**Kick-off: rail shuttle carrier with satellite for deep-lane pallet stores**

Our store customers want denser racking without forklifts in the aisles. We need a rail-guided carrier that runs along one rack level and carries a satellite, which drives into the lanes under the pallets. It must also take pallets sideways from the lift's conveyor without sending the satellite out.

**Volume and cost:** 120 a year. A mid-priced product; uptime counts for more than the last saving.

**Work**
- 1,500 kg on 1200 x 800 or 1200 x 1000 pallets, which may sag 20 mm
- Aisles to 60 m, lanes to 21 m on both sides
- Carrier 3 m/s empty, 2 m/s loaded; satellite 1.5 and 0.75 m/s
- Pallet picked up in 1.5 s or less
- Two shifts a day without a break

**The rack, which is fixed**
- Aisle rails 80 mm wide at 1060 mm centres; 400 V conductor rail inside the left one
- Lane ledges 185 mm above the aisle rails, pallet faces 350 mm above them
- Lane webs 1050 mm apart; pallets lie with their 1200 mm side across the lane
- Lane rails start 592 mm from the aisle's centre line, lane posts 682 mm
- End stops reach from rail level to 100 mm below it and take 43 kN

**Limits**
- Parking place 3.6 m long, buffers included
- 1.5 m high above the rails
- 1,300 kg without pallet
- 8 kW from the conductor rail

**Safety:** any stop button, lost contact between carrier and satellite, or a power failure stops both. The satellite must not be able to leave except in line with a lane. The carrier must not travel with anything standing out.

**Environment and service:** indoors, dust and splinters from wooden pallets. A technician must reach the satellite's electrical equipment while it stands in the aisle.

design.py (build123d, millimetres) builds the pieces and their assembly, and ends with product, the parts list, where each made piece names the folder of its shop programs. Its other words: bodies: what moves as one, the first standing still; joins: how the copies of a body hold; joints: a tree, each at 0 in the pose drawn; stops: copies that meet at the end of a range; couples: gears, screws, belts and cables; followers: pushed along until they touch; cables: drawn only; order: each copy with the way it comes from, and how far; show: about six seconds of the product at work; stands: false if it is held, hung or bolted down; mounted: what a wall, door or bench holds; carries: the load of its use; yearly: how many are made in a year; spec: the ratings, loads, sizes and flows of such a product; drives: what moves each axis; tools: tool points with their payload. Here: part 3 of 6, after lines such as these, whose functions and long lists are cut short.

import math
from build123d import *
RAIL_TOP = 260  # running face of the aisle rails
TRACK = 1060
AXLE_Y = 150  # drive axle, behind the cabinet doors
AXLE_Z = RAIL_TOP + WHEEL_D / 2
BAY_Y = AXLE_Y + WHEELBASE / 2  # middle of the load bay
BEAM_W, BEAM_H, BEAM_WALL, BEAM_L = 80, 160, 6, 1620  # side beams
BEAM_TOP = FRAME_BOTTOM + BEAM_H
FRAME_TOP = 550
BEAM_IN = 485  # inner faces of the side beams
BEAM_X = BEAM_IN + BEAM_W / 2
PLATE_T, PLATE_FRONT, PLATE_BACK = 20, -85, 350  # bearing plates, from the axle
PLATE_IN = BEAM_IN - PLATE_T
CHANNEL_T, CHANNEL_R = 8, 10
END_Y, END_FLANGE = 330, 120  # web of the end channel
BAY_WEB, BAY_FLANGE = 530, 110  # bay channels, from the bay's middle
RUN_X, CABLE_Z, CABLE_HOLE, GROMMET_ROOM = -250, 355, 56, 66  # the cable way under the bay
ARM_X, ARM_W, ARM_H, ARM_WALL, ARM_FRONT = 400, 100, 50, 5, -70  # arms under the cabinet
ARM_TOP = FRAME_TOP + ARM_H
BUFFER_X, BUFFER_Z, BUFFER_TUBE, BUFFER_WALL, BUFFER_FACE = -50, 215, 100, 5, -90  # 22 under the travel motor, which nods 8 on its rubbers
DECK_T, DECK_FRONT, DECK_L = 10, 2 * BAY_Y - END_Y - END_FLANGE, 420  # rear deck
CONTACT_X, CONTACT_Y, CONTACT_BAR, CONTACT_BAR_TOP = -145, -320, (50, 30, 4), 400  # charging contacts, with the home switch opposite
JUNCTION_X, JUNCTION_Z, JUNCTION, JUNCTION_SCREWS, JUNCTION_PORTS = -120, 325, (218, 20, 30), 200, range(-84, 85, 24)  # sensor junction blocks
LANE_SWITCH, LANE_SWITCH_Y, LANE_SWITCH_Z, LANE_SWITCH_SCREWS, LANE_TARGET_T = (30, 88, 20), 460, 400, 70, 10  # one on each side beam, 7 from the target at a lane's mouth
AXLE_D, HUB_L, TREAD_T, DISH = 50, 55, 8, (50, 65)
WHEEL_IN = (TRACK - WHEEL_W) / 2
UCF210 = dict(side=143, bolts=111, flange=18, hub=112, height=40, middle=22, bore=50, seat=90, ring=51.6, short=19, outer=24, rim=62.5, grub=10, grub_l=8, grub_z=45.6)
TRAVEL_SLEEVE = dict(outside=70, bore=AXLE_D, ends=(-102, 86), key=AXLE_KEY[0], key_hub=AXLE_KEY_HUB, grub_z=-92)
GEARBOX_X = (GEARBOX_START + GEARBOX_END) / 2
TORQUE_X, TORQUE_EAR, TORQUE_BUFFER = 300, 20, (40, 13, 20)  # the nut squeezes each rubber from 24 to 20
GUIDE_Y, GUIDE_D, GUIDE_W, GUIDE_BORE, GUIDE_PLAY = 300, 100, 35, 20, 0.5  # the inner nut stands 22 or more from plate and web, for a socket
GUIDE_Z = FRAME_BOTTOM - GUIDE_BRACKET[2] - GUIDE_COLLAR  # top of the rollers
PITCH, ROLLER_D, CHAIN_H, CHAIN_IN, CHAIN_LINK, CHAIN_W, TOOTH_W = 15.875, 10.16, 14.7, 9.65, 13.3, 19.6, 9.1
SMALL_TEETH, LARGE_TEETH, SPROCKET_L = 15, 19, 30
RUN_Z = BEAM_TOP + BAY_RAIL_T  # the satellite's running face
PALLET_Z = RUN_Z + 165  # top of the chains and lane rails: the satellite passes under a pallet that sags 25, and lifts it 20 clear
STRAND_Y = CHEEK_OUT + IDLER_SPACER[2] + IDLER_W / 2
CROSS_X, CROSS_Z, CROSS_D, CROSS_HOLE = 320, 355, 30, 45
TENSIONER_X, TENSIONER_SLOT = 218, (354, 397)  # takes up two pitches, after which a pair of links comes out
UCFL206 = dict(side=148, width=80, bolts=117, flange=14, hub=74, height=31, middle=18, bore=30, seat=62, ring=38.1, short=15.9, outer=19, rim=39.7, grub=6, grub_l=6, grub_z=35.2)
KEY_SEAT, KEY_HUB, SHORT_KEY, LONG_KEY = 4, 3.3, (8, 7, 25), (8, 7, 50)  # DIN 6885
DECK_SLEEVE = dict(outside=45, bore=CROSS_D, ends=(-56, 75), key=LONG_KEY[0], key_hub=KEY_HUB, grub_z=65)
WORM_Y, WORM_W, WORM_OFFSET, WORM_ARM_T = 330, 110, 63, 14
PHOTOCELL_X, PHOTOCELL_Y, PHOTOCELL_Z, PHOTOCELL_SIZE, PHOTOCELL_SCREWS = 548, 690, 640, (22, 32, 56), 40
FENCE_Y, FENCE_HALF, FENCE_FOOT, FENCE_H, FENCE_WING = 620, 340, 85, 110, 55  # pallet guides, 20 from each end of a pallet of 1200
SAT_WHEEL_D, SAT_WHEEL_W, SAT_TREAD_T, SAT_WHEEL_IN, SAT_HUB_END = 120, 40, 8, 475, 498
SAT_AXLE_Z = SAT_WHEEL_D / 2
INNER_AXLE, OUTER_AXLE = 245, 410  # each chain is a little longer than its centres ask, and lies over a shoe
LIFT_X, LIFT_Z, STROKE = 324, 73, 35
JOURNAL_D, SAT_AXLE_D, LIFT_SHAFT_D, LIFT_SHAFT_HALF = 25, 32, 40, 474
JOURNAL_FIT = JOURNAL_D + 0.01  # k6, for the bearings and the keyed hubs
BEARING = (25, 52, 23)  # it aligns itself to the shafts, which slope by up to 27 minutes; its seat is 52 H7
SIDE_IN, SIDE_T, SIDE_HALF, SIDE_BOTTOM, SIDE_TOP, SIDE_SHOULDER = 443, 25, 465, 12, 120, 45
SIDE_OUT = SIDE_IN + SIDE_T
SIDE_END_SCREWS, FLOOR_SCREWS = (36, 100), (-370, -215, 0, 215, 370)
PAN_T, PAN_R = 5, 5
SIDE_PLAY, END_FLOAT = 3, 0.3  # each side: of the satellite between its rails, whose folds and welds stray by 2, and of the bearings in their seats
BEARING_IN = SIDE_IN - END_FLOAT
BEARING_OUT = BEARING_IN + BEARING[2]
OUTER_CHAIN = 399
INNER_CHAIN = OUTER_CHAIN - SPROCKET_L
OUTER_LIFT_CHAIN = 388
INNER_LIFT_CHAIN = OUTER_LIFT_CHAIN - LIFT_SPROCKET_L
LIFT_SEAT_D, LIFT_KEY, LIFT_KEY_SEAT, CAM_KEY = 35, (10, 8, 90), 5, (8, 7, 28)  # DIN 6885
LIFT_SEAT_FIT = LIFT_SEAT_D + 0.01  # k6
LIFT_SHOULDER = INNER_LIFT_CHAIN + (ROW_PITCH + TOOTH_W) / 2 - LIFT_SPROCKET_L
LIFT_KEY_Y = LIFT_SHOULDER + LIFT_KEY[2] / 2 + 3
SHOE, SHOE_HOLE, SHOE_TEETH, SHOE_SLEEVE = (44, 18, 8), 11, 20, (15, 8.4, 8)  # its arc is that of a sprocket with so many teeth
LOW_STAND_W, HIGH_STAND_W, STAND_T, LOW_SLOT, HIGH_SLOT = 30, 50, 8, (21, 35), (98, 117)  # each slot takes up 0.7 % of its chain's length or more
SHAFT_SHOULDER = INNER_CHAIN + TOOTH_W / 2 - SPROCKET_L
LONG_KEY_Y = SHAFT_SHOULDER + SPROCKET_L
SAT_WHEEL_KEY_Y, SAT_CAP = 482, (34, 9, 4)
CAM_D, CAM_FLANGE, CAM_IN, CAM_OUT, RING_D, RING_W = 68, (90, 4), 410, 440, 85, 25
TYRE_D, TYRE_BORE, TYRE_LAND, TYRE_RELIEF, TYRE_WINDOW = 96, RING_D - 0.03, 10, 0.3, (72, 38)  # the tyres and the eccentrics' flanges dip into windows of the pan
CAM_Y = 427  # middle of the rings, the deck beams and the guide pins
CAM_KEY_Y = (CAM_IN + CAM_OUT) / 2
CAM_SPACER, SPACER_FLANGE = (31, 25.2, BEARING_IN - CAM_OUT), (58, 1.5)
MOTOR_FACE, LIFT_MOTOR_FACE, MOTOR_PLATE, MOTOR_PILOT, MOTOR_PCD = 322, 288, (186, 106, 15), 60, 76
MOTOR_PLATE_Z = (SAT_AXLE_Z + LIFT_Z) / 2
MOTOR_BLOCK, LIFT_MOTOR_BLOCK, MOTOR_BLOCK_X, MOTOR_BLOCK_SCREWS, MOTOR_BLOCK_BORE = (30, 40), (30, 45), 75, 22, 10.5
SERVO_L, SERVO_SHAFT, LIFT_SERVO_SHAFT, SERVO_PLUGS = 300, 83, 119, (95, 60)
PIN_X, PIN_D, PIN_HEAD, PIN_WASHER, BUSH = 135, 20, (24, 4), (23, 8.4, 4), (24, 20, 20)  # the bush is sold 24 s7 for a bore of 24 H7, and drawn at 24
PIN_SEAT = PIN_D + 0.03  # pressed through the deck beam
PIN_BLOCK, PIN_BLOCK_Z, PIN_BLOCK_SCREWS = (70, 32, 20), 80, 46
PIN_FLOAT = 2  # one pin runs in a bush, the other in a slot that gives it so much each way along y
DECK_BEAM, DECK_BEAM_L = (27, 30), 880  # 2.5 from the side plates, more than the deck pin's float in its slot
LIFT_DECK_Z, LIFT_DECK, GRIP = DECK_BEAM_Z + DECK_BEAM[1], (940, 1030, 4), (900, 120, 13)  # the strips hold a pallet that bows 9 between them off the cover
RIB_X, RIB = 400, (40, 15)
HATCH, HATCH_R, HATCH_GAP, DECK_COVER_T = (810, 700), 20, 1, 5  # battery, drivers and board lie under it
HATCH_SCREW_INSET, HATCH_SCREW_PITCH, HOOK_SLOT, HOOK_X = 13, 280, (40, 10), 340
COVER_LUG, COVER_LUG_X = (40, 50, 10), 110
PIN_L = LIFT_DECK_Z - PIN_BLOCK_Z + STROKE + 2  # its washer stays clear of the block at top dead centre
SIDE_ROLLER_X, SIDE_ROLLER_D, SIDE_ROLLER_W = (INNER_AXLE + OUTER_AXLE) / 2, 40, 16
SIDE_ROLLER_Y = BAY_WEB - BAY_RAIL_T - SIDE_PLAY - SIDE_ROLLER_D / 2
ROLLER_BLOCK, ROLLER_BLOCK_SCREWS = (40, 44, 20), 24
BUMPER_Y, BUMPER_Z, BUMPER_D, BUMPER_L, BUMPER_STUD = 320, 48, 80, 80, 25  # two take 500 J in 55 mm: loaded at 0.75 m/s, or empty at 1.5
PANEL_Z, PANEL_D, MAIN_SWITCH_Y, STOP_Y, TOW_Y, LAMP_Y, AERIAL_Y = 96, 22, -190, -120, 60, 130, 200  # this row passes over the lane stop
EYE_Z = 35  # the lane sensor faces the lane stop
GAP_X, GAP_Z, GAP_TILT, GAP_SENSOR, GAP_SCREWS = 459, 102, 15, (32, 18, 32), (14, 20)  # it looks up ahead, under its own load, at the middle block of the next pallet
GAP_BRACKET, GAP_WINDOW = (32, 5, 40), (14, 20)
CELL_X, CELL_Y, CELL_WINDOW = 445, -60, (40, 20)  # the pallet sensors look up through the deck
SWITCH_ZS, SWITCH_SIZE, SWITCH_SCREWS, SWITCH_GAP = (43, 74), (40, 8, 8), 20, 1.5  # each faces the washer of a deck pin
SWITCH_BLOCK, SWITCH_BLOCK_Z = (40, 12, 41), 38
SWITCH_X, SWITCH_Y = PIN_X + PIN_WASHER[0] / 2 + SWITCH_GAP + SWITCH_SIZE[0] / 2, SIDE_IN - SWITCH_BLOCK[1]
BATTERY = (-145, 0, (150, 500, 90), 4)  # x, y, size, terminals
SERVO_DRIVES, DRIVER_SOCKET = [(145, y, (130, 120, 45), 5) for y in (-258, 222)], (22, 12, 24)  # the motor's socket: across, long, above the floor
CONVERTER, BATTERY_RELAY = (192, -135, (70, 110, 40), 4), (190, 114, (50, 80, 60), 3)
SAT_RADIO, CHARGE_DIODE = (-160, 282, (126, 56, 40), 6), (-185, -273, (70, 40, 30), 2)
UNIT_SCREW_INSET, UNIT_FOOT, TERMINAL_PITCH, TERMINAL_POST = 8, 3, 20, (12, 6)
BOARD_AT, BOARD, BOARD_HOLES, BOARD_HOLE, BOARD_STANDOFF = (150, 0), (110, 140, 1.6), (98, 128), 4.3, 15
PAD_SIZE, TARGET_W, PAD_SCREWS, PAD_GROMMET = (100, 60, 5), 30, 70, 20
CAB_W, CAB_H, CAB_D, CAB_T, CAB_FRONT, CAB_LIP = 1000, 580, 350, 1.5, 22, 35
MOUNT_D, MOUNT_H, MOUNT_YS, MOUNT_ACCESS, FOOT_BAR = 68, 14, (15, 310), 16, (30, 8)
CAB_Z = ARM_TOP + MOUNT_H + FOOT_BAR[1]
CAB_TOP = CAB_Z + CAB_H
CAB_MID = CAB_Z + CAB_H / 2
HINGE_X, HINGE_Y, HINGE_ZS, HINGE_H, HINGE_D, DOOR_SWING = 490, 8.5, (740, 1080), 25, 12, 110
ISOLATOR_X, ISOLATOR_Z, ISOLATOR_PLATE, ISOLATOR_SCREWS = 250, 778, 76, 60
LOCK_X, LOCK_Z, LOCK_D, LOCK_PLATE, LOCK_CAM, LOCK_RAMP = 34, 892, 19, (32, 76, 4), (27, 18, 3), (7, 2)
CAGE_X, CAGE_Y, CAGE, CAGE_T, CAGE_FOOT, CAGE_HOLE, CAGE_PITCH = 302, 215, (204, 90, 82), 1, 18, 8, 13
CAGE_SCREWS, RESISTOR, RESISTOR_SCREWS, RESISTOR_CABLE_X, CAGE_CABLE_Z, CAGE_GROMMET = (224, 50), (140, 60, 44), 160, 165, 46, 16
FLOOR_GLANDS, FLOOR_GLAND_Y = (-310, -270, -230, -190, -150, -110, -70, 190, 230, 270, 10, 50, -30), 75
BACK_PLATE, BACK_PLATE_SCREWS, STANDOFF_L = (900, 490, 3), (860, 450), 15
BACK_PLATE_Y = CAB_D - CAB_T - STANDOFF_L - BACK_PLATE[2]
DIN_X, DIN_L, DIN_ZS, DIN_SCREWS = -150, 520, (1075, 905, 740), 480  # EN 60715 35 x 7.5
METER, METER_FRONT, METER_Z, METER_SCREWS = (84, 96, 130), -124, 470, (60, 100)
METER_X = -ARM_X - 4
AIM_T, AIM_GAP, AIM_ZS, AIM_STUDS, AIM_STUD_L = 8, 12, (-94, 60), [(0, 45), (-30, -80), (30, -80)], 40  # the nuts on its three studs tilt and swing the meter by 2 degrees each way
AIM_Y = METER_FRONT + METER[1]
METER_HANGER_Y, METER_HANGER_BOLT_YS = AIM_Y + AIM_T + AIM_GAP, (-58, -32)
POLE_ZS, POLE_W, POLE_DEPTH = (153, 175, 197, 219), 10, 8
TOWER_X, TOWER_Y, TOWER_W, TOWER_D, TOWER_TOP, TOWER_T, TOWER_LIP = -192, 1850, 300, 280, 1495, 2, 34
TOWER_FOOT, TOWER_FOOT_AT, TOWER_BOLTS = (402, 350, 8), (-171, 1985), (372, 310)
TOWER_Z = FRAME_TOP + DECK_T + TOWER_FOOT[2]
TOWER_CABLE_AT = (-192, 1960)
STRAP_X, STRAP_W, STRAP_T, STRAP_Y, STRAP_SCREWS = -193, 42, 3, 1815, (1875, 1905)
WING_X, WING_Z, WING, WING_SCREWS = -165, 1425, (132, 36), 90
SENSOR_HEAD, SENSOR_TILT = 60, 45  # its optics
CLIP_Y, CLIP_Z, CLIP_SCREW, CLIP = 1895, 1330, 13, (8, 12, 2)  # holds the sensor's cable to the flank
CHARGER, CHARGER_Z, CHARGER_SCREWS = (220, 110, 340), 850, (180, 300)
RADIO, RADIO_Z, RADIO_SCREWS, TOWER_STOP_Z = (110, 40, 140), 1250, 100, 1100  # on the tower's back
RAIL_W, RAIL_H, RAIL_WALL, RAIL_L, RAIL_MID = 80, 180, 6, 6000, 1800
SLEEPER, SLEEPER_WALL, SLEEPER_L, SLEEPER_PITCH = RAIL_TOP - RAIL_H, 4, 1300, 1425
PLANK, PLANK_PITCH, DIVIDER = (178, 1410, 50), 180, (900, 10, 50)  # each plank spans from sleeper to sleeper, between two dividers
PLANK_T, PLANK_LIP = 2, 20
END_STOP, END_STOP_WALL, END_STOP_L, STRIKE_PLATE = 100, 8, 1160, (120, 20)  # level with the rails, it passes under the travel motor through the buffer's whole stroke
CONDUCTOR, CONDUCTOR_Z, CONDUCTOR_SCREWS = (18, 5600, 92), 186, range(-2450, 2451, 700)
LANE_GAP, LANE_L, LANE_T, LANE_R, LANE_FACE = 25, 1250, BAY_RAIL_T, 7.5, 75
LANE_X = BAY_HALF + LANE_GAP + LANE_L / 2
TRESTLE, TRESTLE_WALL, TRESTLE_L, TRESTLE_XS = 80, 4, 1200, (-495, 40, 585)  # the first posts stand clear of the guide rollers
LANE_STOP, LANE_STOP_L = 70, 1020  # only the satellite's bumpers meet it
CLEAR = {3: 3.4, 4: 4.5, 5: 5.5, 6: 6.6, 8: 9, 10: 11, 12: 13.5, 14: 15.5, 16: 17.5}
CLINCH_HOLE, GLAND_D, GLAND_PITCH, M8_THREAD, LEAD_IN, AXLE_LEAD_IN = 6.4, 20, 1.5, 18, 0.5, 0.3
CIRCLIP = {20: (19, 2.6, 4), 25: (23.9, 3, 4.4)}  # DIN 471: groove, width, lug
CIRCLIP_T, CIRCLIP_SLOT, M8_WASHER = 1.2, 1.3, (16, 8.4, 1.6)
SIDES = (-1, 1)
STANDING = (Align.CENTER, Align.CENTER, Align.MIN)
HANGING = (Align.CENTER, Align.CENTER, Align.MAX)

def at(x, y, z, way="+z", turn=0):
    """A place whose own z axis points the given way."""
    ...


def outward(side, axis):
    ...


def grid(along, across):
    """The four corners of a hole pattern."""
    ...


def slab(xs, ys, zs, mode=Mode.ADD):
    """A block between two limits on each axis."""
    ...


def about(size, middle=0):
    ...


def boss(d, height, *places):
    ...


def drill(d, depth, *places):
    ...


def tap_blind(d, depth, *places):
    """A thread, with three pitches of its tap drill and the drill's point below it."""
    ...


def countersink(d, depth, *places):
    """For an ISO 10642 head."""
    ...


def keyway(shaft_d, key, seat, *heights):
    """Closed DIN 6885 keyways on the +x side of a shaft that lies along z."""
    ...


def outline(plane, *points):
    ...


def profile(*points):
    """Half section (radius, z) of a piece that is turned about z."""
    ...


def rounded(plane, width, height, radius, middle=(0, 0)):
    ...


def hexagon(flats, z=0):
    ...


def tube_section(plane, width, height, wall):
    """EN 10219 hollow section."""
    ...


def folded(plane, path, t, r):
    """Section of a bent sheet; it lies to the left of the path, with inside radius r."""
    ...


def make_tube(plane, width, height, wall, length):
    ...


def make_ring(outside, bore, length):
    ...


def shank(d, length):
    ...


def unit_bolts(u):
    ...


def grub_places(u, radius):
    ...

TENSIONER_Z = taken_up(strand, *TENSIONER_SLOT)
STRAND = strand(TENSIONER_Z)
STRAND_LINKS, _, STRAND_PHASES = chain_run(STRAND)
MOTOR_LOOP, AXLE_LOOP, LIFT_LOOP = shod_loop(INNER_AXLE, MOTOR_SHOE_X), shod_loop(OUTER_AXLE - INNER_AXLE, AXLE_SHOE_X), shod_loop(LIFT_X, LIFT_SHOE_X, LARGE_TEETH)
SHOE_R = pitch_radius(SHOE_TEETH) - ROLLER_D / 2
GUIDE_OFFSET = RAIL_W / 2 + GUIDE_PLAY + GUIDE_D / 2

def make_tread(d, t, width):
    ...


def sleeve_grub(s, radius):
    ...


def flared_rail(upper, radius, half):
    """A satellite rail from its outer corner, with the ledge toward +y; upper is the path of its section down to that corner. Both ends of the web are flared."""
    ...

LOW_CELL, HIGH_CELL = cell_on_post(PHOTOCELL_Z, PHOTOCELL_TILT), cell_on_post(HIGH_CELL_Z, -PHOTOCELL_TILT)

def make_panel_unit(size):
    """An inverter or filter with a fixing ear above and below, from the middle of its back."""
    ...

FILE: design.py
def make_sensor_strap():
    """From its front face, level with the tower's top."""
    wing_x, wing_z = WING_X - STRAP_X, WING_Z - TOWER_TOP
    with BuildPart() as strap:
        extrude(folded(Plane.YZ, [(STRAP_SCREWS[1] + 12 - STRAP_Y, STRAP_T), (0, STRAP_T), (0, wing_z)], STRAP_T, STRAP_T), STRAP_W / 2, both=True)
        extrude(rounded(Plane.XZ, *WING, 4, (wing_x, wing_z)), -STRAP_T)
        drill(CLEAR[5], STRAP_T, *[at(0, y - STRAP_Y, STRAP_T) for y in STRAP_SCREWS])
        drill(CLEAR[4], STRAP_T, *[at(wing_x + s * WING_SCREWS / 2, 0, wing_z, "-y") for s in SIDES])
    return strap.part


SENSOR_PLUG_X, SENSOR_PLUG_H = 53, 68


def make_height_sensor():
    """From the middle of the face that lies on the strap. Its slanted head looks down ahead, over the T bar, at the middle of the bay:
    the distance tells an empty bay, a low load and a tall one. The store's infeed turns away loads that are too high."""
    depth, under = 26, -WING[1] / 2
    drop = depth / math.tan(math.radians(SENSOR_TILT))
    with BuildPart() as sensor:
        extrude(rounded(Plane.XZ, WING[0] + 6, WING[1] + 4, 4, (0, 2)), -depth)
        boss(14, SENSOR_PLUG_H, at(SENSOR_PLUG_X, depth / 2, 0))
        extrude(outline(Plane.YZ, (0, under), (depth, under), (depth, under - drop)), SENSOR_HEAD / 2, both=True)
        drill(14, 1, *[Pos(s * SENSOR_HEAD / 4, depth / 2, under - drop / 2) * Rot(90 + SENSOR_TILT, 0, 0) for s in SIDES])  # sender and receiver
        drill(4, 10, *[at(s * WING_SCREWS / 2, 0, 0, "-y") for s in SIDES])
    return sensor.part


def make_wall_unit(size, screws):
    """The charger or the radio, from the middle of its back, which has tapped holes."""
    width, depth, height = size
    with BuildPart() as unit:
        extrude(rounded(Plane.XZ, width, height, 8), depth)
        chamfer(unit.faces().sort_by(Axis.Y)[0].edges(), 4)
        with BuildSketch(Plane.XZ.offset(depth)):
            with GridLocations(width / 8, 0, 6, 1):
                Rectangle(width / 20, 0.7 * height)
        extrude(amount=-depth / 10, mode=Mode.SUBTRACT)
        drill(5, 12, *[at(x, 0, z, "+y") for x, z in screws])
    return unit.part


# ======== Satellite

SAT_AXLES = (-OUTER_AXLE, -INNER_AXLE, INNER_AXLE, OUTER_AXLE)
SAT_BORES = [(x, SAT_AXLE_Z) for x in SAT_AXLES] + [(s * LIFT_X, LIFT_Z) for s in SIDES]
MOTOR_BLOCK_HOLES = [(x, MOTOR_PLATE_Z + z) for x, z in grid(2 * MOTOR_BLOCK_X, MOTOR_BLOCK_SCREWS)]
PIN_BLOCK_HOLES = [(PIN_X + s * PIN_BLOCK_SCREWS / 2, PIN_BLOCK_Z + PIN_BLOCK[2] / 2) for s in SIDES]
ROLLER_BLOCK_HOLES = [(i * SIDE_ROLLER_X + j * ROLLER_BLOCK_SCREWS / 2, SIDE_BOTTOM + ROLLER_BLOCK[2] / 2) for i in SIDES for j in SIDES]
SWITCH_HOLES = [(SWITCH_X + s * SWITCH_SCREWS / 2, z) for z in SWITCH_ZS for s in SIDES]
MOTOR_BOLTS = [(place.position.X, place.position.Y) for place in PolarLocations(MOTOR_PCD / 2, 8, 22.5)]
PANEL = {"Stop button": (STOP_Y, PANEL_Z), "Lane sensor": (0, EYE_Z), "Status lamp": (LAMP_Y, PANEL_Z), "Satellite aerial": (AERIAL_Y, PANEL_Z)}  # in each end wall
GAP_AT = Pos(GAP_X, 0, GAP_Z) * Rot(0, -GAP_TILT, 0)
GAP_HOLES = [at(-GAP_SCREWS[0], -GAP_SENSOR[1] / 2, s * GAP_SCREWS[1] / 2, "-y") for s in SIDES]
PAN_END = SIDE_HALF + PAN_T


def make_side_plate():
    """From its inner face, level with the running face; it slides over the shafts' bearings, which float between its shoulders and those of the other plate."""
    with BuildPart() as plate:
        slab(about(2 * SIDE_HALF), (0, SIDE_T), (SIDE_BOTTOM, SIDE_TOP))
        chamfer(plate.edges().filter_by(Axis.Y).group_by(Axis.Z)[0], PAN_R + 1)
        seats = [at(x, 0, z, "-y") for x, z in SAT_BORES]
        drill(SIDE_SHOULDER, SIDE_T, *seats)
        drill(*BEARING[1:], *seats)
        with Locations(*seats):
            Cone(BEARING[1] / 2, BEARING[1] / 2 + LEAD_IN, LEAD_IN, align=HANGING, mode=Mode.SUBTRACT)
        drill(CLEAR[8], SIDE_T, *[at(x, SIDE_T, z, "+y") for x, z in MOTOR_BLOCK_HOLES + PIN_BLOCK_HOLES])
        drill(6, SIDE_T, *[at(x, SIDE_T, z, "+y") for x, z in ROLLER_BLOCK_HOLES])
        tap_blind(3, 8, *[at(x, 0, z, "-y") for x, z in SWITCH_HOLES])
        tap_blind(8, M8_THREAD, *[at(s * SIDE_HALF, SIDE_T / 2, z, outward(s, "x")) for s in SIDES for z in SIDE_END_SCREWS])
        tap_blind(5, 14, *[at(x, SIDE_T / 2, SIDE_BOTTOM, "-z") for x in FLOOR_SCREWS])
    return plate.part


def unit_screws(size):
    return grid(size[0] - 2 * UNIT_SCREW_INSET, size[1] - 2 * UNIT_SCREW_INSET)


FLOOR_UNITS = [BATTERY, *SERVO_DRIVES, CONVERTER, BATTERY_RELAY, SAT_RADIO, CHARGE_DIODE]
UNIT_SCREWS = [(x + u, y + v) for x, y, size, _ in FLOOR_UNITS for u, v in unit_screws(size)]
BOARD_SCREWS = [(BOARD_AT[0] + x, BOARD_AT[1] + y) for x, y in grid(*BOARD_HOLES)]
CELL_SCREWS = [(i * CELL_X, i * CELL_Y + j * PHOTOCELL_SCREWS / 2) for i in (1, -1) for j in SIDES]
PAD_HOLES = [(CONTACT_X + s * PAD_SCREWS / 2, y) for y in (CONTACT_Y, -CONTACT_Y) for s in SIDES]  # of the charging pad, then of the home target

def make_satellite_pan():
    """Floor and both ends; no screw head stands out over the rails' ledges."""
    under, middle = SIDE_BOTTOM - PAN_T, SIDE_IN + SIDE_T / 2
    with BuildPart() as pan:
        extrude(folded(Plane.XZ, [(-PAN_END, SIDE_TOP), (-PAN_END, under), (PAN_END, under), (PAN_END, SIDE_TOP)], PAN_T, PAN_R), SIDE_OUT, both=True)
        countersink(5, PAN_T, *[at(x, s * middle, under, "-z") for x in FLOOR_SCREWS for s in SIDES])
        drill(5, PAN_T, *[at(x, y, SIDE_BOTTOM) for x, y in UNIT_SCREWS])
        drill(CLEAR[5], PAN_T, *[at(x, y, SIDE_BOTTOM) for x, y in PAD_HOLES])
        drill(CLEAR[4], PAN_T, *[at(x, y, SIDE_BOTTOM) for x, y in BOARD_SCREWS + CELL_SCREWS])
        drill(PAD_GROMMET, PAN_T, at(CONTACT_X, CONTACT_Y, SIDE_BOTTOM))
        for middle_of_window in grid(2 * LIFT_X, 2 * CAM_Y):
            extrude(rounded(Plane.XY.offset(under), *TYRE_WINDOW, 5, middle_of_window), PAN_T, mode=Mode.SUBTRACT)
        drill(PANEL_D + 0.5, PAN_T, at(-PAN_END, -MAIN_SWITCH_Y, PANEL_Z, "-x"))
        for end in (Rot(0, 0, 0), Rot(0, 0, 180)):
            drill(CLEAR[8], PAN_T, *[end * at(PAN_END, s * middle, z, "+x") for s in SIDES for z in SIDE_END_SCREWS])
            drill(CLEAR[12], PAN_T, *[end * at(PAN_END, s * BUMPER_Y, BUMPER_Z, "+x") for s in SIDES])
            drill(CLEAR[10], PAN_T, end * at(PAN_END, TOW_Y, PANEL_Z, "+x"))
            drill(PANEL_D + 0.5, PAN_T, *[end * at(PAN_END, y, z, "+x") for y, z in PANEL.values()])
        extrude(rounded(Plane.YZ, *GAP_WINDOW, 3, (0, GAP_Z + 2)), PAN_END, both=True, mode=Mode.SUBTRACT)
    return pan.part


def make_shoe_stand(width, slot):
    """Welded on the pan's floor beside a chain; from the middle of its foot."""
    low, high = (z - SIDE_BOTTOM for z in slot)
    with BuildPart() as stand:
        slab(about(width), about(STAND_T), (0, high + 13))
        fillet(stand.edges().filter_by(Axis.Y).group_by(Axis.Z)[-1], 8)
        with BuildSketch(Plane.XZ):
            with Locations((0, (low + high) / 2)):
                SlotCenterToCenter(high - low, CLEAR[8], rotation=90)
        extrude(amount=STAND_T, both=True, mode=Mode.SUBTRACT)
    return stand.part


def make_low_shoe_stand():
    return make_shoe_stand(LOW_STAND_W, LOW_SLOT)


def make_high_shoe_stand():
    return make_shoe_stand(HIGH_STAND_W, HIGH_SLOT)


def make_chain_shoe(hole=8):
    """About its screw; the chain's rollers run over its arc, which faces +y."""
    length, height, t = SHOE
    with BuildPart() as shoe:
        with BuildSketch() as face:
            with Locations((0, SHOE_HOLE - SHOE_R)):
                Circle(SHOE_R)
            with Locations((0, SHOE_HOLE)):
                Rectangle(length, 2 * height, mode=Mode.INTERSECT)
            fillet(face.vertices(), 3)
        extrude(amount=t / 2, both=True)
        drill(hole, t, at(0, 0, t / 2))
    return shoe.part


def make_lift_shoe():
    """For the inner row of a lift chain; the screw passes through it into the outer row's shoe."""
    return make_chain_shoe(SHOE_SLEEVE[1])


def make_gap_bracket():
    """Welded inside the end wall; about the satellite's middle, from the face that the sensor lies on."""
    length, t, height = GAP_BRACKET
    with BuildPart() as bracket:
        slab((SIDE_HALF - length, SIDE_HALF), (0, t), (SIDE_TOP - height, SIDE_TOP))
        fillet(bracket.edges().filter_by(Axis.Y).group_by(Axis.X)[0], 5)
        drill(4, t, *[Pos(0, GAP_SENSOR[1] / 2, 0) * GAP_AT * hole for hole in GAP_HOLES])
    return bracket.part


def make_gap_sensor():
    """From the middle of its face; it looks along +x."""
    length, width, height = GAP_SENSOR
    with BuildPart() as sensor:
        extrude(rounded(Plane.XZ, length, height, 3, (-length / 2, 0)), width / 2, both=True)
        drill(10, 1, at(0, 0, 0, "+x"))
        boss(12, 14, at(-length, 0, 0, "-x"))  # M12 plug
        drill(CLEAR[4], width, *GAP_HOLES)
    return sensor.part


def shaft_end(body_d, shoulder, half_length, grooves, seat=()):
    """Half section of one end of a shaft: shoulder, the corners of a thicker seat if it has one, and journal. Grooves are the lower edges of its circlip grooves."""
    r, floor = JOURNAL_FIT / 2, CIRCLIP[JOURNAL_D][0] / 2
    corners = [(body_d / 2, shoulder - 1), (body_d / 2 - 1, shoulder), *seat, (r, seat[-1][1] if seat else shoulder)]
    for z in grooves:
        corners += [(r, z), (floor, z), (floor, z + CIRCLIP_SLOT), (r, z + CIRCLIP_SLOT)]
    return [*corners, (r, half_length - 1), (r - 1, half_length), (0, half_length)]


def shaft_section(upper_end, lower_end):
    return profile(*upper_end, *[(r, -z) for r, z in lower_end[::-1]])


SAT_AXLE_HALF = SAT_HUB_END + END_FLOAT  # the caps seat on the axle
AXLE_GROOVES, LIFT_GROOVES = [BEARING_IN - CIRCLIP_SLOT], (CAM_IN - CIRCLIP_SLOT, BEARING_OUT)


def make_satellite_axle():
    end = shaft_end(SAT_AXLE_D, SHAFT_SHOULDER, SAT_AXLE_HALF, AXLE_GROOVES)
    with BuildPart() as axle:
        revolve(shaft_section(end, end), Axis.Z)
        tap_blind(8, M8_THREAD, at(0, 0, SAT_AXLE_HALF), at(0, 0, -SAT_AXLE_HALF, "-z"))
        extrude(keyway(JOURNAL_D, SHORT_KEY, KEY_SEAT, -SAT_WHEEL_KEY_Y, SAT_WHEEL_KEY_Y), SHORT_KEY[1], mode=Mode.SUBTRACT)
        extrude(keyway(JOURNAL_D, LONG_KEY, KEY_SEAT, LONG_KEY_Y), LONG_KEY[1], mode=Mode.SUBTRACT)
    return axle.part


def make_lift_shaft():
    """The sprocket's seat reaches to the eccentric; the other end is slim, and passes through the loop of an axle chain."""
    r = LIFT_SEAT_FIT / 2
    driven = shaft_end(LIFT_SHAFT_D, LIFT_SHOULDER, LIFT_SHAFT_HALF, LIFT_GROOVES[1:], [(r, LIFT_SHOULDER), (r, CAM_IN - LEAD_IN), (r - LEAD_IN, CAM_IN)])
    with BuildPart() as shaft:
        revolve(shaft_section(driven, shaft_end(LIFT_SHAFT_D, SHAFT_SHOULDER, LIFT_SHAFT_HALF, LIFT_GROOVES)), Axis.Z)
        extrude(keyway(JOURNAL_D, CAM_KEY, KEY_SEAT, -CAM_KEY_Y, CAM_KEY_Y), CAM_KEY[1], mode=Mode.SUBTRACT)
        extrude(keyway(LIFT_SEAT_D, LIFT_KEY, LIFT_KEY_SEAT, LIFT_KEY_Y), LIFT_KEY[1], mode=Mode.SUBTRACT)
    return shaft.part


def make_satellite_wheel():
    """From the tread's inner edge; the hub bears on the bearing's inner ring."""
    rim, bore, nose, floor = SAT_WHEEL_D / 2 - SAT_TREAD_T, JOURNAL_D / 2, BEARING_OUT - SAT_WHEEL_IN, SAT_HUB_END - SAT_WHEEL_IN
    with BuildPart() as wheel:
        revolve(profile((bore + 0.5, nose), (16.75, nose), (16.75, nose + 1), (22.75, 0), (rim, 0), (rim, SAT_WHEEL_W), (rim - 8, SAT_WHEEL_W), (rim - 23, floor), (bore, floor), (bore, nose + 0.5)), Axis.Z)
        slab((0, bore + KEY_HUB), about(SHORT_KEY[0]), (nose, SAT_WHEEL_W), Mode.SUBTRACT)
    return wheel.part


def make_satellite_tread():
    return make_tread(SAT_WHEEL_D, SAT_TREAD_T, SAT_WHEEL_W)


def make_satellite_cap():
    return make_ring(*SAT_CAP)


def make_eccentric():
    """About its rim, which is the needles' raceway; the bore lies toward -x. Its flange keeps both the needle ring and the tyre from walking inward."""
    (flange, flange_t), length = CAM_FLANGE, CAM_OUT - CAM_IN
    with BuildPart() as cam:
        revolve(profile((0, 0), (flange / 2, 0), (flange / 2, flange_t), (CAM_D / 2, flange_t), (CAM_D / 2, length - 1), (CAM_D / 2 - 1, length), (0, length)), Axis.Z)
        drill(JOURNAL_D, length, at(-STROKE / 2, 0, length))
        slab((-STROKE / 2, JOURNAL_D / 2 + KEY_HUB - STROKE / 2), about(CAM_KEY[0]), (0, length), Mode.SUBTRACT)
    return cam.part


def make_ring_tyre():
    """Houses a needle ring. It is relieved to each side, so that the beam bears on its middle when the shaft bends."""
    r, bore, shoulder = TYRE_D / 2, TYRE_BORE / 2, (RING_W - TYRE_LAND) / 2
    half = [(bore, LEAD_IN), (bore + LEAD_IN, 0), (r - TYRE_RELIEF, 0), (r, shoulder)]
    with BuildPart() as tyre:
        revolve(profile(*half, *[(x, RING_W - z) for x, z in half[::-1]]), Axis.Z)
    return tyre.part


def make_cam_spacer():
    """Its flange keeps the needle ring on the eccentric."""
    (outside, bore, length), (flange, flange_t) = CAM_SPACER, SPACER_FLANGE
    with BuildPart() as spacer:
        revolve(profile((bore / 2, 0), (flange / 2, 0), (flange / 2, flange_t), (outside / 2, flange_t), (outside / 2, length), (bore / 2, length)), Axis.Z)
    return spacer.part


def make_motor_plate():
    """About the gearmotor's axis; turned over, it serves the other gearmotor."""
    length, height, t = MOTOR_PLATE
    rise = MOTOR_PLATE_Z - SAT_AXLE_Z
    with BuildPart() as plate:
        extrude(rounded(Plane.XY, length, height, 8, (0, rise)), t)
        drill(MOTOR_PILOT + 0.4, t, at(0, 0, t))
        drill(CLEAR[6], t, *[at(x, y, t) for x, y in MOTOR_BOLTS])
        drill(8, t, *[at(x, z - SAT_AXLE_Z, t) for x, z in MOTOR_BLOCK_HOLES])
    return plate.part


def make_motor_block(section=MOTOR_BLOCK, face=MOTOR_FACE):
    """Stands inside the chain's loop, between side plate and motor plate."""
    length = SIDE_IN - face - MOTOR_PLATE[2]
    with BuildPart() as block:
        Box(*section, length, align=STANDING)
        drill(MOTOR_BLOCK_BORE, length, *[at(0, s * MOTOR_BLOCK_SCREWS / 2, length) for s in SIDES])
    return block.part


def make_lift_motor_block():
    return make_motor_block(LIFT_MOTOR_BLOCK, LIFT_MOTOR_FACE)


def make_servo_gearmotor(gearbox_d, gearbox_l, shaft_d):
    """48 V servo with brake and encoder on a planetary gearbox, from its mounting face."""
    with BuildPart() as motor:
        boss(MOTOR_PILOT, 4, Pos())
        boss(gearbox_d, gearbox_l, at(0, 0, 0, "-z"))
        extrude(rounded(Plane.XY.offset(-gearbox_l), 80, 80, 10), gearbox_l + 40 - SERVO_L)
        boss(72, 40, at(0, 0, 40 - SERVO_L, "-z"))  # encoder
        boss(20, 18, *[at(40, 0, z - SERVO_L, "+x") for z in SERVO_PLUGS])  # plugs
        drill(shaft_d + 0.1, 44, Pos(0, 0, 4))
        drill(6, 16, *[at(x, y, 0) for x, y in MOTOR_BOLTS])
    return motor.part


def make_servo_shaft(d, length, key, seat, key_z):
    with BuildPart() as shaft:
        boss(d, length + 40, Pos(0, 0, -40))
        chamfer(shaft.edges().group_by(Axis.Z)[-1], 1)
        extrude(keyway(d, key, seat, key_z), key[1], mode=Mode.SUBTRACT)
    return shaft.part


def make_guide_block():
    """About a deck pin, from below; its +y face lies on the side plate."""
    length, depth, height = PIN_BLOCK
    with BuildPart() as block:
        Box(length, depth, height, align=STANDING)
        drill(8, depth, *[at(s * PIN_BLOCK_SCREWS / 2, depth / 2, height / 2, "+y") for s in SIDES])
    return block.part


def make_pin_block():
    """Its bush places the deck both ways."""
    height = PIN_BLOCK[2]
    with BuildPart() as block:
        add(make_guide_block())
        drill(BUSH[0], height, at(0, 0, height))
        with Locations((0, 0, height)):
            Cone(BUSH[0] / 2, BUSH[0] / 2 + LEAD_IN, LEAD_IN, align=HANGING, mode=Mode.SUBTRACT)
    return block.part


def make_slot_block():
    """Only keeps the deck from turning, so the span of the pins is free."""
    with BuildPart() as block:
        add(make_guide_block())
        with BuildSketch():
            SlotCenterToCenter(2 * PIN_FLOAT, PIN_D, rotation=90)
        extrude(amount=PIN_BLOCK[2], mode=Mode.SUBTRACT)
    return block.part


def make_deck_pin():
    """From under its head. It is pressed through the whole depth of the beam, and a washer under its tip keeps the deck from lifting off."""
    r, seat, (head, head_t) = PIN_D / 2 - 0.05, PIN_SEAT / 2, PIN_HEAD
    with BuildPart() as pin:
        revolve(profile((0, -PIN_L), (r - LEAD_IN, -PIN_L), (r, LEAD_IN - PIN_L), (r, -DECK_BEAM[1] - 1), (seat, -DECK_BEAM[1]), (seat, 0), (head / 2, 0), (head / 2, head_t), (0, head_t)), Axis.Z)
        tap_blind(8, M8_THREAD, at(0, 0, -PIN_L, "-z"))
    return pin.part


def make_deck_beam():
    """Rides on two tyres; its underside is left bare. Both pins' seats are reamed in one jig once the deck is welded."""
    with BuildPart() as beam:
        Box(DECK_BEAM_L, *DECK_BEAM, align=STANDING)
        drill(PIN_D, DECK_BEAM[1], at(PIN_X, 0, DECK_BEAM[1]))
        with Locations((PIN_X, 0, DECK_BEAM[1])):
            Cone(PIN_D / 2, PIN_D / 2 + LEAD_IN, LEAD_IN, align=HANGING, mode=Mode.SUBTRACT)
    return beam.part


RIB_SCREWS = [(HATCH[0] / 2 - HATCH_SCREW_INSET, k * HATCH_SCREW_PITCH) for k in (-1, 0, 1)]
LUG_SCREWS = [(s * COVER_LUG_X, HATCH[1] / 2 - HATCH_SCREW_INSET) for s in SIDES]
HATCH_SCREWS = [(s * x, s * y) for x, y in RIB_SCREWS + LUG_SCREWS for s in SIDES]


def make_deck_rib():
    """Ties the beams, and is the ledge for one end of the cover; from the middle of its top."""
    width, t = RIB
    with BuildPart() as rib:
        slab(about(width), about(2 * CAM_Y - DECK_BEAM[0]), (-t, 0))
        drill(5, t, *[at(x - RIB_X, y, 0) for x, y in RIB_SCREWS])
    return rib.part


def make_cover_lug():
    """Welded under the hatch's long edge, which lies toward +y; from the top of its tapped hole."""
    width, length, t = COVER_LUG
    with BuildPart() as lug:
        slab(about(width), about(length, HATCH_SCREW_INSET), (-t, 0))
        drill(5, t, Pos())
    return lug.part


def make_lift_deck():
    with BuildPart() as deck:
        extrude(rounded(Plane.XY, *LIFT_DECK[:2], 20), LIFT_DECK[2])
        extrude(rounded(Plane.XY, *HATCH, HATCH_R), LIFT_DECK[2], mode=Mode.SUBTRACT)
        drill(PIN_HEAD[0] + 4, LIFT_DECK[2], *[at(s * PIN_X, s * CAM_Y, LIFT_DECK[2]) for s in SIDES])
        with BuildSketch():
            with Locations(*[(s * CELL_X, s * CELL_Y) for s in SIDES]):
                SlotOverall(*CELL_WINDOW, rotation=90)
        extrude(amount=LIFT_DECK[2], mode=Mode.SUBTRACT)
    return deck.part


def make_deck_cover():
    """Two hooks in its slots lift it out; its top stays under the grip strips."""
    with BuildPart() as cover:
        extrude(rounded(Plane.XY, *(side - 2 * HATCH_GAP for side in HATCH), HATCH_R - HATCH_GAP), DECK_COVER_T)
        with BuildSketch():
            with Locations(*[(s * HOOK_X, 0) for s in SIDES]):
                SlotOverall(*HOOK_SLOT, rotation=90)
        extrude(amount=DECK_COVER_T, mode=Mode.SUBTRACT)
        countersink(5, DECK_COVER_T, *[at(x, y, DECK_COVER_T) for x, y in HATCH_SCREWS])
    return cover.part


def make_grip_strip():
    with BuildPart() as strip:
        extrude(rounded(Plane.XY, *GRIP[:2], 10), GRIP[2])
    return strip.part


def make_roller_block():
    """From the foot of the face that lies on the side plate."""
    width, depth, height = ROLLER_BLOCK
    with BuildPart() as block:
        slab(about(width), (0, depth), (0, height))
        drill(12, height, at(0, SIDE_ROLLER_Y - SIDE_OUT, height))
        drill(CLEAR[6], depth, *[at(s * ROLLER_BLOCK_SCREWS / 2, depth, height / 2, "+y") for s in SIDES])
    return block.part


def make_side_roller_stud():
    with BuildPart() as stud:
        revolve(profile(*shank(12, 18), (10, 0), (10, SIDE_ROLLER_W + 2), (0, SIDE_ROLLER_W + 2)), Axis.Z)
        extrude(hexagon(6, SIDE_ROLLER_W + 2), -5, mode=Mode.SUBTRACT)
    return stud.part


def make_side_roller():
    with BuildPart() as roller:
        boss(SIDE_ROLLER_D, SIDE_ROLLER_W, Pos(0, 0, 1))
        chamfer(roller.edges().filter_by(GeomType.CIRCLE), 1.5)
        drill(20.1, SIDE_ROLLER_W + 1, Pos(0, 0, SIDE_ROLLER_W + 1))
    return roller.part


def make_bumper():
    with BuildPart() as bumper:
        revolve(profile(*shank(12, BUMPER_STUD), (BUMPER_D / 2, 0), (BUMPER_D / 2, BUMPER_L - 5), (BUMPER_D / 2 - 5, BUMPER_L), (0, BUMPER_L)), Axis.Z)
    return bumper.part


def make_panel_device(*head):
    """A 22 mm panel device, from the panel's face; head is its half section in front."""
    with BuildPart() as device:
        revolve(profile((0, -44), (10, -44), (10, -16), (PANEL_D / 2, -16), (PANEL_D / 2, 0), *head), Axis.Z)
    return device.part


def make_lift_sensor_block():
    """Brings both lift sensors in line with the deck pin; from the foot of its back."""
    length, depth, height = SWITCH_BLOCK
    with BuildPart() as block:
        slab(about(length), (-depth, 0), (0, height))
        drill(CLEAR[3], depth, *[at(x - SWITCH_X, -depth, z - SWITCH_BLOCK_Z, "-y") for x, z in SWITCH_HOLES])
    return block.part


def make_lift_switch():
    """From the middle of its back."""
    length, depth, height = SWITCH_SIZE
    with BuildPart() as switch:
        slab(about(length), (-depth, 0), about(height))
        drill(CLEAR[3], depth, *[at(s * SWITCH_SCREWS / 2, -depth, 0, "-y") for s in SIDES])
    return switch.part


def terminal_row(size, count):
    """The terminals on top of a unit, along its longer side."""
    steps = [(k + 0.5 - count / 2) * TERMINAL_PITCH for k in range(count)]
    return [(step, 0) if size[0] > size[1] else (0, step) for step in steps]


def make_floor_unit(size, terminals):
    """A boxed electrical unit with a foot in each corner and a row of terminals on top."""
    length, width, height = size
    with BuildPart() as unit:
        extrude(rounded(Plane.XY, length, width, 5), height)
        chamfer(unit.edges().group_by(Axis.Z)[-1], 2)
        boss(*TERMINAL_POST, *[at(x, y, height) for x, y in terminal_row(size, terminals)])
        with Locations(*[(x, y, UNIT_FOOT) for x, y in unit_screws(size)]):
            Box(2 * UNIT_SCREW_INSET, 2 * UNIT_SCREW_INSET, height, align=STANDING, mode=Mode.SUBTRACT)
        drill(CLEAR[5], UNIT_FOOT, *[at(x, y, UNIT_FOOT) for x, y in unit_screws(size)])
    return unit.part


def make_servo_driver():
    """The motor's cable leaves level, toward +y."""
    size, terminals = SERVO_DRIVES[0][2:]
    with BuildPart() as driver:
        add(make_floor_unit(size, terminals))
        boss(*DRIVER_SOCKET[:2], at(0, size[1] / 2, DRIVER_SOCKET[2], "+y"))
    return driver.part


def make_pad(width):
    """The charging pad or the home target, with a ramp at each end."""
    length, _, t = PAD_SIZE
    with BuildPart() as pad:
        extrude(outline(Plane.XZ, (-length / 2, t), (10 - length / 2, 0), (length / 2 - 10, 0), (length / 2, t)), width / 2, both=True)
        drill(5, t, *[at(s * PAD_SCREWS / 2, 0, t) for s in SIDES])
    return pad.part


def make_pad_bush():
    """Lines the hole over the charging pad, from the floor's top."""
    r = PAD_GROMMET / 2
    with BuildPart() as bush:
        revolve(profile((r - 3, -PAN_T), (r, -PAN_T), (r, 0), (r + 2, 0), (r + 1, 2), (r - 3, 2)), Axis.Z)
    return bush.part


def make_control_board():
    with BuildPart() as board:
        slab(about(BOARD[0]), about(BOARD[1]), (0, BOARD[2]))
        drill(BOARD_HOLE, BOARD[2], *[at(x, y, BOARD[2]) for x, y in grid(*BOARD_HOLES)])
    return board.part


# ======== The stretch of rack


def make_aisle_rail():
    with BuildPart() as rail:
        extrude(tube_section(Plane.XZ, RAIL_W, RAIL_H, RAIL_WALL), RAIL_L / 2, both=True)
        drill(4, RAIL_WALL, *[at(RAIL_W / 2, y, CONDUCTOR_Z - RAIL_TOP + RAIL_H / 2, "+x") for y in CONDUCTOR_SCREWS])
    return rail.part


def make_sleeper():
    return make_tube(Plane.YZ, SLEEPER, SLEEPER, SLEEPER_WALL, SLEEPER_L)


def make_end_stop():
    """Welded across the ends of both rails, which take the buffer's 43 kN along their length."""
    return make_tube(Plane.YZ, END_STOP, END_STOP, END_STOP_WALL, END_STOP_L)


def make_strike_plate():
    """Spreads the blow of the buffer's rod over the end stop's walls."""
    width, t = STRIKE_PLATE
    with BuildPart() as plate:
        slab(about(width), (0, t), about(END_STOP))
    return plate.part


def make_plank_divider():
    with BuildPart() as divider:
        Box(*DIVIDER, align=STANDING)
    return divider.part


def make_walkway_plank():
    width, length, height = PLANK
    with BuildPart() as plank:
        slots = [Pos(s * 8, s * 14) * place * Wire.make_rect(22, 12) for s in SIDES for place in GridLocations(38, 56, 4, 25).local_locations]
        extrude(Pos(0, 0, height) * Face(Wire.make_rect(width, length), slots), PLANK_T, dir=(0, 0, -1), clean=False)
        for side in SIDES:
            slab((side * width / 2, side * (width / 2 - PLANK_T)), about(length), (0, height - PLANK_T))
            slab((side * width / 2, side * (width / 2 - PLANK_LIP)), about(length), (0, PLANK_T))  # return lip
    return plank.part


def make_conductor_rail():
    """From the middle of its back."""
    depth, length, height = CONDUCTOR
    with BuildPart() as conductor:
        slab((0, depth), about(length), about(height))
        for z in POLE_ZS:
            slab((depth - POLE_DEPTH, depth), about(length), about(POLE_W, z - CONDUCTOR_Z), Mode.SUBTRACT)
        with BuildSketch(Plane.YZ):
            with Locations(*[(y, 0) for y in CONDUCTOR_SCREWS]):
                SlotCenterToCenter(6, CLEAR[4])  # it grows with heat
        extrude(amount=depth, mode=Mode.SUBTRACT)
    return conductor.part


def make_lane_rail():
    """The pallet's face above, the satellite's ledge below; from the outer corner of the ledge."""
    under_face = PALLET_Z - BEAM_TOP - LANE_T
    return flared_rail([(LANE_T - LANE_FACE, under_face), (0, under_face)], LANE_R, LANE_L / 2)


def make_lane_bearer():
    """All are drilled alike; the one at a lane's mouth carries the target."""
    with BuildPart() as bearer:
        extrude(tube_section(Plane.XZ, TRESTLE, TRESTLE, TRESTLE_WALL), TRESTLE_L / 2, both=True)
        drill(5, TRESTLE_WALL, *[at(-TRESTLE / 2, LANE_SWITCH_Y + s * LANE_SWITCH_SCREWS / 2, LANE_SWITCH_Z - BEAM_TOP + TRESTLE / 2, "-x") for s in SIDES])
    return bearer.part


def make_lane_post():
    return make_tube(Plane.XY, TRESTLE, TRESTLE, TRESTLE_WALL, BEAM_TOP - TRESTLE)


def make_lane_stop():
    return make_tube(Plane.XZ, LANE_STOP, LANE_STOP, TRESTLE_WALL, LANE_STOP_L)


# ======== Where everything stands


def keyed(x, y, z, way, angle):
    """A place on a shaft that lies along y, with its keyway at this angle from +x toward +z."""
    return at(x, y, z, way, angle if way == "-y" else -angle)


def key_on(shaft, d, seat, z):
    return shaft * at(d / 2 - seat, 0, z, "+x")


def fit(piece, places):
    return [place * piece for place in places]


HALF_TURNS = (Rot(0, 0, 0), Rot(0, 0, 180))
ENDS = [Pos(0, BAY_Y, 0) * turn * Pos(0, -BAY_Y, 0) for turn in HALF_TURNS]  # the drive end, then the far end
CORNERS = [(end, s) for end in ENDS for s in SIDES]
AISLE = [Pos(0, RAIL_MID, 0) * turn for turn in HALF_TURNS]
LANES = [Pos(0, BAY_Y, 0) * turn * Pos(LANE_X, 0, 0) for turn in HALF_TURNS[::-1]]
TRESTLE_POSTS = [(x, s * (TRESTLE_L / 2 - TRESTLE)) for x in TRESTLE_XS for s in SIDES]
MOUTH_X = TRESTLE_XS[0] - TRESTLE  # of the bearer that stands out toward the aisle
LANE_RAILS = [lane * turn * Pos(0, -BAY_WEB, BEAM_TOP) for lane in LANES for turn in HALF_TURNS]
BAY_RAILS = [end * Pos(0, BAY_Y - BAY_WEB, BEAM_TOP) for end in ENDS]
LANE_TARGETS = [lane * at(MOUTH_X - TRESTLE / 2, LANE_SWITCH_Y, LANE_SWITCH_Z, "-x") for lane in LANES]
LANE_SWITCHES = [end * at(-BEAM_IN - BEAM_W, BAY_Y - LANE_SWITCH_Y, LANE_SWITCH_Z, "-x") for end in ENDS]
AXLES = [end * at(0, AXLE_Y, AXLE_Z, "+x", 180) for end in ENDS]
WHEELS = [end * at(s * WHEEL_IN, AXLE_Y, AXLE_Z, outward(s, "x"), 90 + 90 * s) for end, s in CORNERS]
AXLE_UNITS = [end * at(s * PLATE_IN, AXLE_Y, AXLE_Z, outward(-s, "x"), 180) for end, s in CORNERS]
AXLE_NUTS = [unit * Pos(x, y, UCF210["flange"]) for unit in AXLE_UNITS for x, y in unit_bolts(UCF210)]
AXLE_BOLTS = [nut * at(0, 0, -UCF210["flange"] - PLATE_T, "-z") for nut in AXLE_NUTS]
JUNCTIONS = [end * Pos(JUNCTION_X, END_Y + CHANNEL_T, JUNCTION_Z) for end in ENDS]
FRAME_GROMMETS = [*[at(RUN_X, BAY_Y + s * BAY_WEB, CABLE_Z, outward(s, "y")) for s in SIDES], at(RUN_X, 2 * BAY_Y - END_Y, CABLE_Z, "+y"), Pos(*TOWER_CABLE_AT, TOWER_Z)]
GUIDE_YS = (GUIDE_Y, 2 * BAY_Y - GUIDE_Y)
GUIDES = [Pos(TRACK / 2 + s * GUIDE_OFFSET, y, GUIDE_Z) for y in GUIDE_YS for s in SIDES]
BUFFERS = [end * at(BUFFER_X, BUFFER_FACE, BUFFER_Z, "-y") for end in ENDS]
TORQUE_LUG_Z = AXLE_Z - TORQUE_EAR / 2 - TORQUE_BUFFER[2]
TORQUE_TOP = 2 * AXLE_Z - TORQUE_LUG_Z
WORM_FACE = BAY_Y + WORM_Y - WORM_W / 2
CROSS_SHAFT = keyed(CROSS_X, BAY_Y, CROSS_Z, "+y", STRAND_PHASES[2])
CROSS_UNITS = [at(CROSS_X, BAY_Y + s * (BAY_WEB - CHANNEL_T), CROSS_Z, outward(-s, "y")) for s in SIDES]
AXLE_GRUBS, CROSS_GRUBS = ([unit * grub for unit in units for grub in grub_places(u, u["bore"] / 2 + u["grub_l"])] for units, u in ((AXLE_UNITS, UCF210), (CROSS_UNITS, UCFL206)))
TRAVEL_OUTPUT, DECK_OUTPUT = AXLES[0] * Pos(0, 0, GEARBOX_X), CROSS_SHAFT * Pos(0, 0, WORM_Y)
OUTPUT_GRUBS = [TRAVEL_OUTPUT * sleeve_grub(TRAVEL_SLEEVE, AXLE_D / 2 + 10), DECK_OUTPUT * sleeve_grub(DECK_SLEEVE, CROSS_D / 2 + 10)]
DRIVE_SPROCKETS = [keyed(CROSS_X, BAY_Y + s * STRAND_Y, CROSS_Z, outward(s, "y"), STRAND_PHASES[2]) for s in SIDES]
IDLERS = [keyed(STRAND[k][0], BAY_Y + s * STRAND_Y, STRAND[k][1], outward(s, "y"), STRAND_PHASES[k]) for s in SIDES for k in (0, 1, 3)]
TENSIONER_NUTS = [at(TENSIONER_X, BAY_Y + s * (BAY_WEB - CHANNEL_T), TENSIONER_Z, outward(-s, "y")) for s in SIDES]
POSTS = [end * Pos(s * BEAM_X, BAY_Y - PHOTOCELL_Y, BEAM_TOP) for end, s in CORNERS]
FENCES = [end * Pos(0, BAY_Y - FENCE_Y, z) for end, z in zip(ENDS, (FRAME_TOP, FRAME_TOP + DECK_T))]
PHOTOCELLS = [post * cell * Pos(s * (PHOTOCELL_X - BEAM_X), 0, 0) for post, (_, s), cell in zip(POSTS, CORNERS, (LOW_CELL, LOW_CELL, HIGH_CELL, HIGH_CELL))]

METER_AT = Pos(METER_X, AIM_Y, METER_Z)
AIM_NUTS = [at(METER_X + x, y, METER_Z + z, way) for y, way in ((METER_HANGER_Y, "-y"), (METER_HANGER_Y + CHANNEL_T, "+y")) for x, z in AIM_STUDS]
MOUNTS = [Pos(s * ARM_X, y, ARM_TOP) for s in SIDES for y in MOUNT_YS]
HINGES = [Pos(s * HINGE_X, HINGE_Y, z) for s in SIDES for z in HINGE_ZS]
ISOLATOR, LOCK = at(ISOLATOR_X, 0, ISOLATOR_Z, "-y"), at(LOCK_X, 0, LOCK_Z, "-y")
GLANDS = [at(x, FLOOR_GLAND_Y, CAB_Z, "-z") for x in FLOOR_GLANDS] + [at(RESISTOR_CABLE_X, CAGE_Y, CAB_TOP)]
STANDOFFS = [at(x, CAB_D - CAB_T, CAB_MID + z, "-y") for x, z in grid(*BACK_PLATE_SCREWS)]
EARTH_STUDS = [at(0, 230, CAB_Z + CAB_T, turn=90), *[at(s * 380, CAB_T, 1130, "+y", 90 - 90 * s) for s in SIDES], at(FLOOR_GLANDS[-1], 365, FRAME_TOP, turn=-90), at(-280, 1990, TOWER_Z, turn=90)]
TOWER = Pos(TOWER_X, TOWER_Y, TOWER_Z)
TOWER_FIXINGS = [Pos(TOWER_FOOT_AT[0] + x, TOWER_FOOT_AT[1] + y, TOWER_Z) for x, y in grid(*TOWER_BOLTS)]
CHARGER_HOLES, RADIO_HOLES = grid(*CHARGER_SCREWS), [(0, s * RADIO_SCREWS / 2) for s in SIDES]
CHARGER_AT, RADIO_AT = Pos(TOWER_X, TOWER_Y + TOWER_D - TOWER_T, CHARGER_Z), Pos(TOWER_X, TOWER_Y + TOWER_D, RADIO_Z) * Rot(0, 0, 180)
TOWER_STOP, CLIP_AT = at(TOWER_X, TOWER_Y + TOWER_D, TOWER_STOP_Z, "+y"), at(TOWER_X + TOWER_W / 2, CLIP_Y + CLIP_SCREW, CLIP_Z, "+x", 90)

SAT = Pos(0, BAY_Y, RUN_Z)
SAT_HALVES = [SAT * turn for turn in HALF_TURNS]  # the far side, then the near side
TOOTH, LIFT_TOOTH = 360 / SMALL_TEETH, 360 / LARGE_TEETH
AXLE_ANGLES = [90 + TOOTH * math.remainder(x / PITCH, 1) for x in SAT_AXLES]  # each shaft is turned to meet its chain's rollers
LIFT_ANGLES = [-90 + s * LIFT_TOOTH * math.remainder(0.5 - LIFT_X / PITCH, 1) for s in SIDES]
SAT_SHAFTS = [SAT * keyed(x, 0, SAT_AXLE_Z, "-y", angle) for x, angle in zip(SAT_AXLES, AXLE_ANGLES)]
LIFT_SHAFTS = [SAT * keyed(s * LIFT_X, 0, LIFT_Z, "+y", angle) for s, angle in zip(SIDES, LIFT_ANGLES)]
SAT_BEARINGS = [SAT * at(x, s * BEARING_IN, z, outward(s, "y")) for x, z in SAT_BORES for s in SIDES]
SAT_WHEELS = [SAT * keyed(x, s * SAT_WHEEL_IN, SAT_AXLE_Z, outward(s, "y"), angle) for x, angle in zip(SAT_AXLES, AXLE_ANGLES) for s in SIDES]
LIFT_ENDS = [SAT * keyed(i * LIFT_X, 0, LIFT_Z, outward(s, "y"), angle) for i, angle in zip(SIDES, LIFT_ANGLES) for s in SIDES]
CAMS = [end * Pos(STROKE / 2, 0, CAM_IN) for end in LIFT_ENDS]
RINGS = [cam * Pos(0, 0, CAM_Y - RING_W / 2 - CAM_IN) for cam in CAMS]
SERVOS = [SAT * at(0, -MOTOR_FACE, SAT_AXLE_Z, "-y"), SAT * at(0, LIFT_MOTOR_FACE, LIFT_Z, "+y")]
SERVO_SHAFTS = [servo * Rot(0, 0, turn) for servo, turn in zip(SERVOS, (90, -90))]
SAT_SPROCKETS = [shaft * at(0, 0, plane, "-z") for shaft, plane in (
    (SAT_SHAFTS[0], OUTER_CHAIN), (SAT_SHAFTS[1], INNER_CHAIN), (SAT_SHAFTS[1], OUTER_CHAIN), (SAT_SHAFTS[2], INNER_CHAIN), (SAT_SHAFTS[2], OUTER_CHAIN), (SAT_SHAFTS[3], INNER_CHAIN),
    (SERVO_SHAFTS[0], INNER_CHAIN - MOTOR_FACE), (SERVO_SHAFTS[0], OUTER_CHAIN - MOTOR_FACE))]
LIFT_SPROCKETS = [shaft * at(0, 0, plane, "-z") for shaft, plane in (
    (LIFT_SHAFTS[0], OUTER_LIFT_CHAIN), (LIFT_SHAFTS[1], INNER_LIFT_CHAIN), (SERVO_SHAFTS[1], INNER_LIFT_CHAIN - LIFT_MOTOR_FACE), (SERVO_SHAFTS[1], OUTER_LIFT_CHAIN - LIFT_MOTOR_FACE))]
MOTOR_CHAINS = [SAT * at(0, -INNER_CHAIN, SAT_AXLE_Z, "+y", 180), SAT * at(0, -OUTER_CHAIN, SAT_AXLE_Z, "-y")]
AXLE_CHAINS = [SAT * at(-INNER_AXLE, -OUTER_CHAIN, SAT_AXLE_Z, "+y", 180), SAT * at(INNER_AXLE, -INNER_CHAIN, SAT_AXLE_Z, "-y")]
LIFT_CHAINS = [SAT * at(0, OUTER_LIFT_CHAIN, LIFT_Z, "-y", 180), SAT * at(0, INNER_LIFT_CHAIN, LIFT_Z, "+y")]  # their shoes press from above, one on each row
SHOE_MIDDLES = [chain * Pos(loop[2][0], loop[2][1] + SHOE_R - SHOE_HOLE) for loop, chains in ((MOTOR_LOOP, MOTOR_CHAINS), (AXLE_LOOP, AXLE_CHAINS), (LIFT_LOOP, LIFT_CHAINS)) for chain in chains]
LIFT_SHOES, OUTER_SHOES = ([Pos(0, s * (SHOE[2] + SHOE_SLEEVE[2]) / 2, 0) * middle for middle in SHOE_MIDDLES[4:]] for s in SIDES)
SHOES = SHOE_MIDDLES[:4] + OUTER_SHOES
SHOE_SLEEVES = [at(*shoe.position, outward(BAY_Y - shoe.position.Y, "y")) * Pos(0, 0, SHOE[2] / 2) for shoe in SHOE_MIDDLES[:4] + LIFT_SHOES + OUTER_SHOES]
SHOE_WASHERS = [sleeve * Pos(0, 0, SHOE_SLEEVE[2] + STAND_T) for sleeve in SHOE_SLEEVES[:6]]
STANDS = [Pos(x, y, RUN_Z + SIDE_BOTTOM) for x, y, _ in ((washer * Pos(0, 0, -STAND_T / 2)).position for washer in SHOE_WASHERS)]
DECK_PINS = [half * Pos(PIN_X, CAM_Y, LIFT_DECK_Z) for half in SAT_HALVES]
TOW_EYES = [half * at(PAN_END, TOW_Y, PANEL_Z, "+x", 90) for half in SAT_HALVES]
SIDE_ROLLERS = [half * Pos(s * SIDE_ROLLER_X, SIDE_ROLLER_Y, SIDE_BOTTOM + ROLLER_BLOCK[2]) for half in SAT_HALVES for s in SIDES]
BUMPERS = [half * at(PAN_END, s * BUMPER_Y, BUMPER_Z, "+x") for half in SAT_HALVES for s in SIDES]
PAN_UNDER = SIDE_BOTTOM - PAN_T


def on_panels(*devices):
    return [half * at(PAN_END, *PANEL[device], "+x") for device in devices for half in SAT_HALVES]


MAIN_SWITCH = SAT_HALVES[1] * at(PAN_END, MAIN_SWITCH_Y, PANEL_Z, "+x")


def on_floor(unit):
    return SAT * Pos(*unit[:2], SIDE_BOTTOM)


def on_rail(row, *xs):
    return [Pos(x, BACK_PLATE_Y, DIN_ZS[row]) for x in xs]


def on_plate(unit):
    return Pos(unit[0], BACK_PLATE_Y, unit[1]) * make_panel_unit(unit[2])
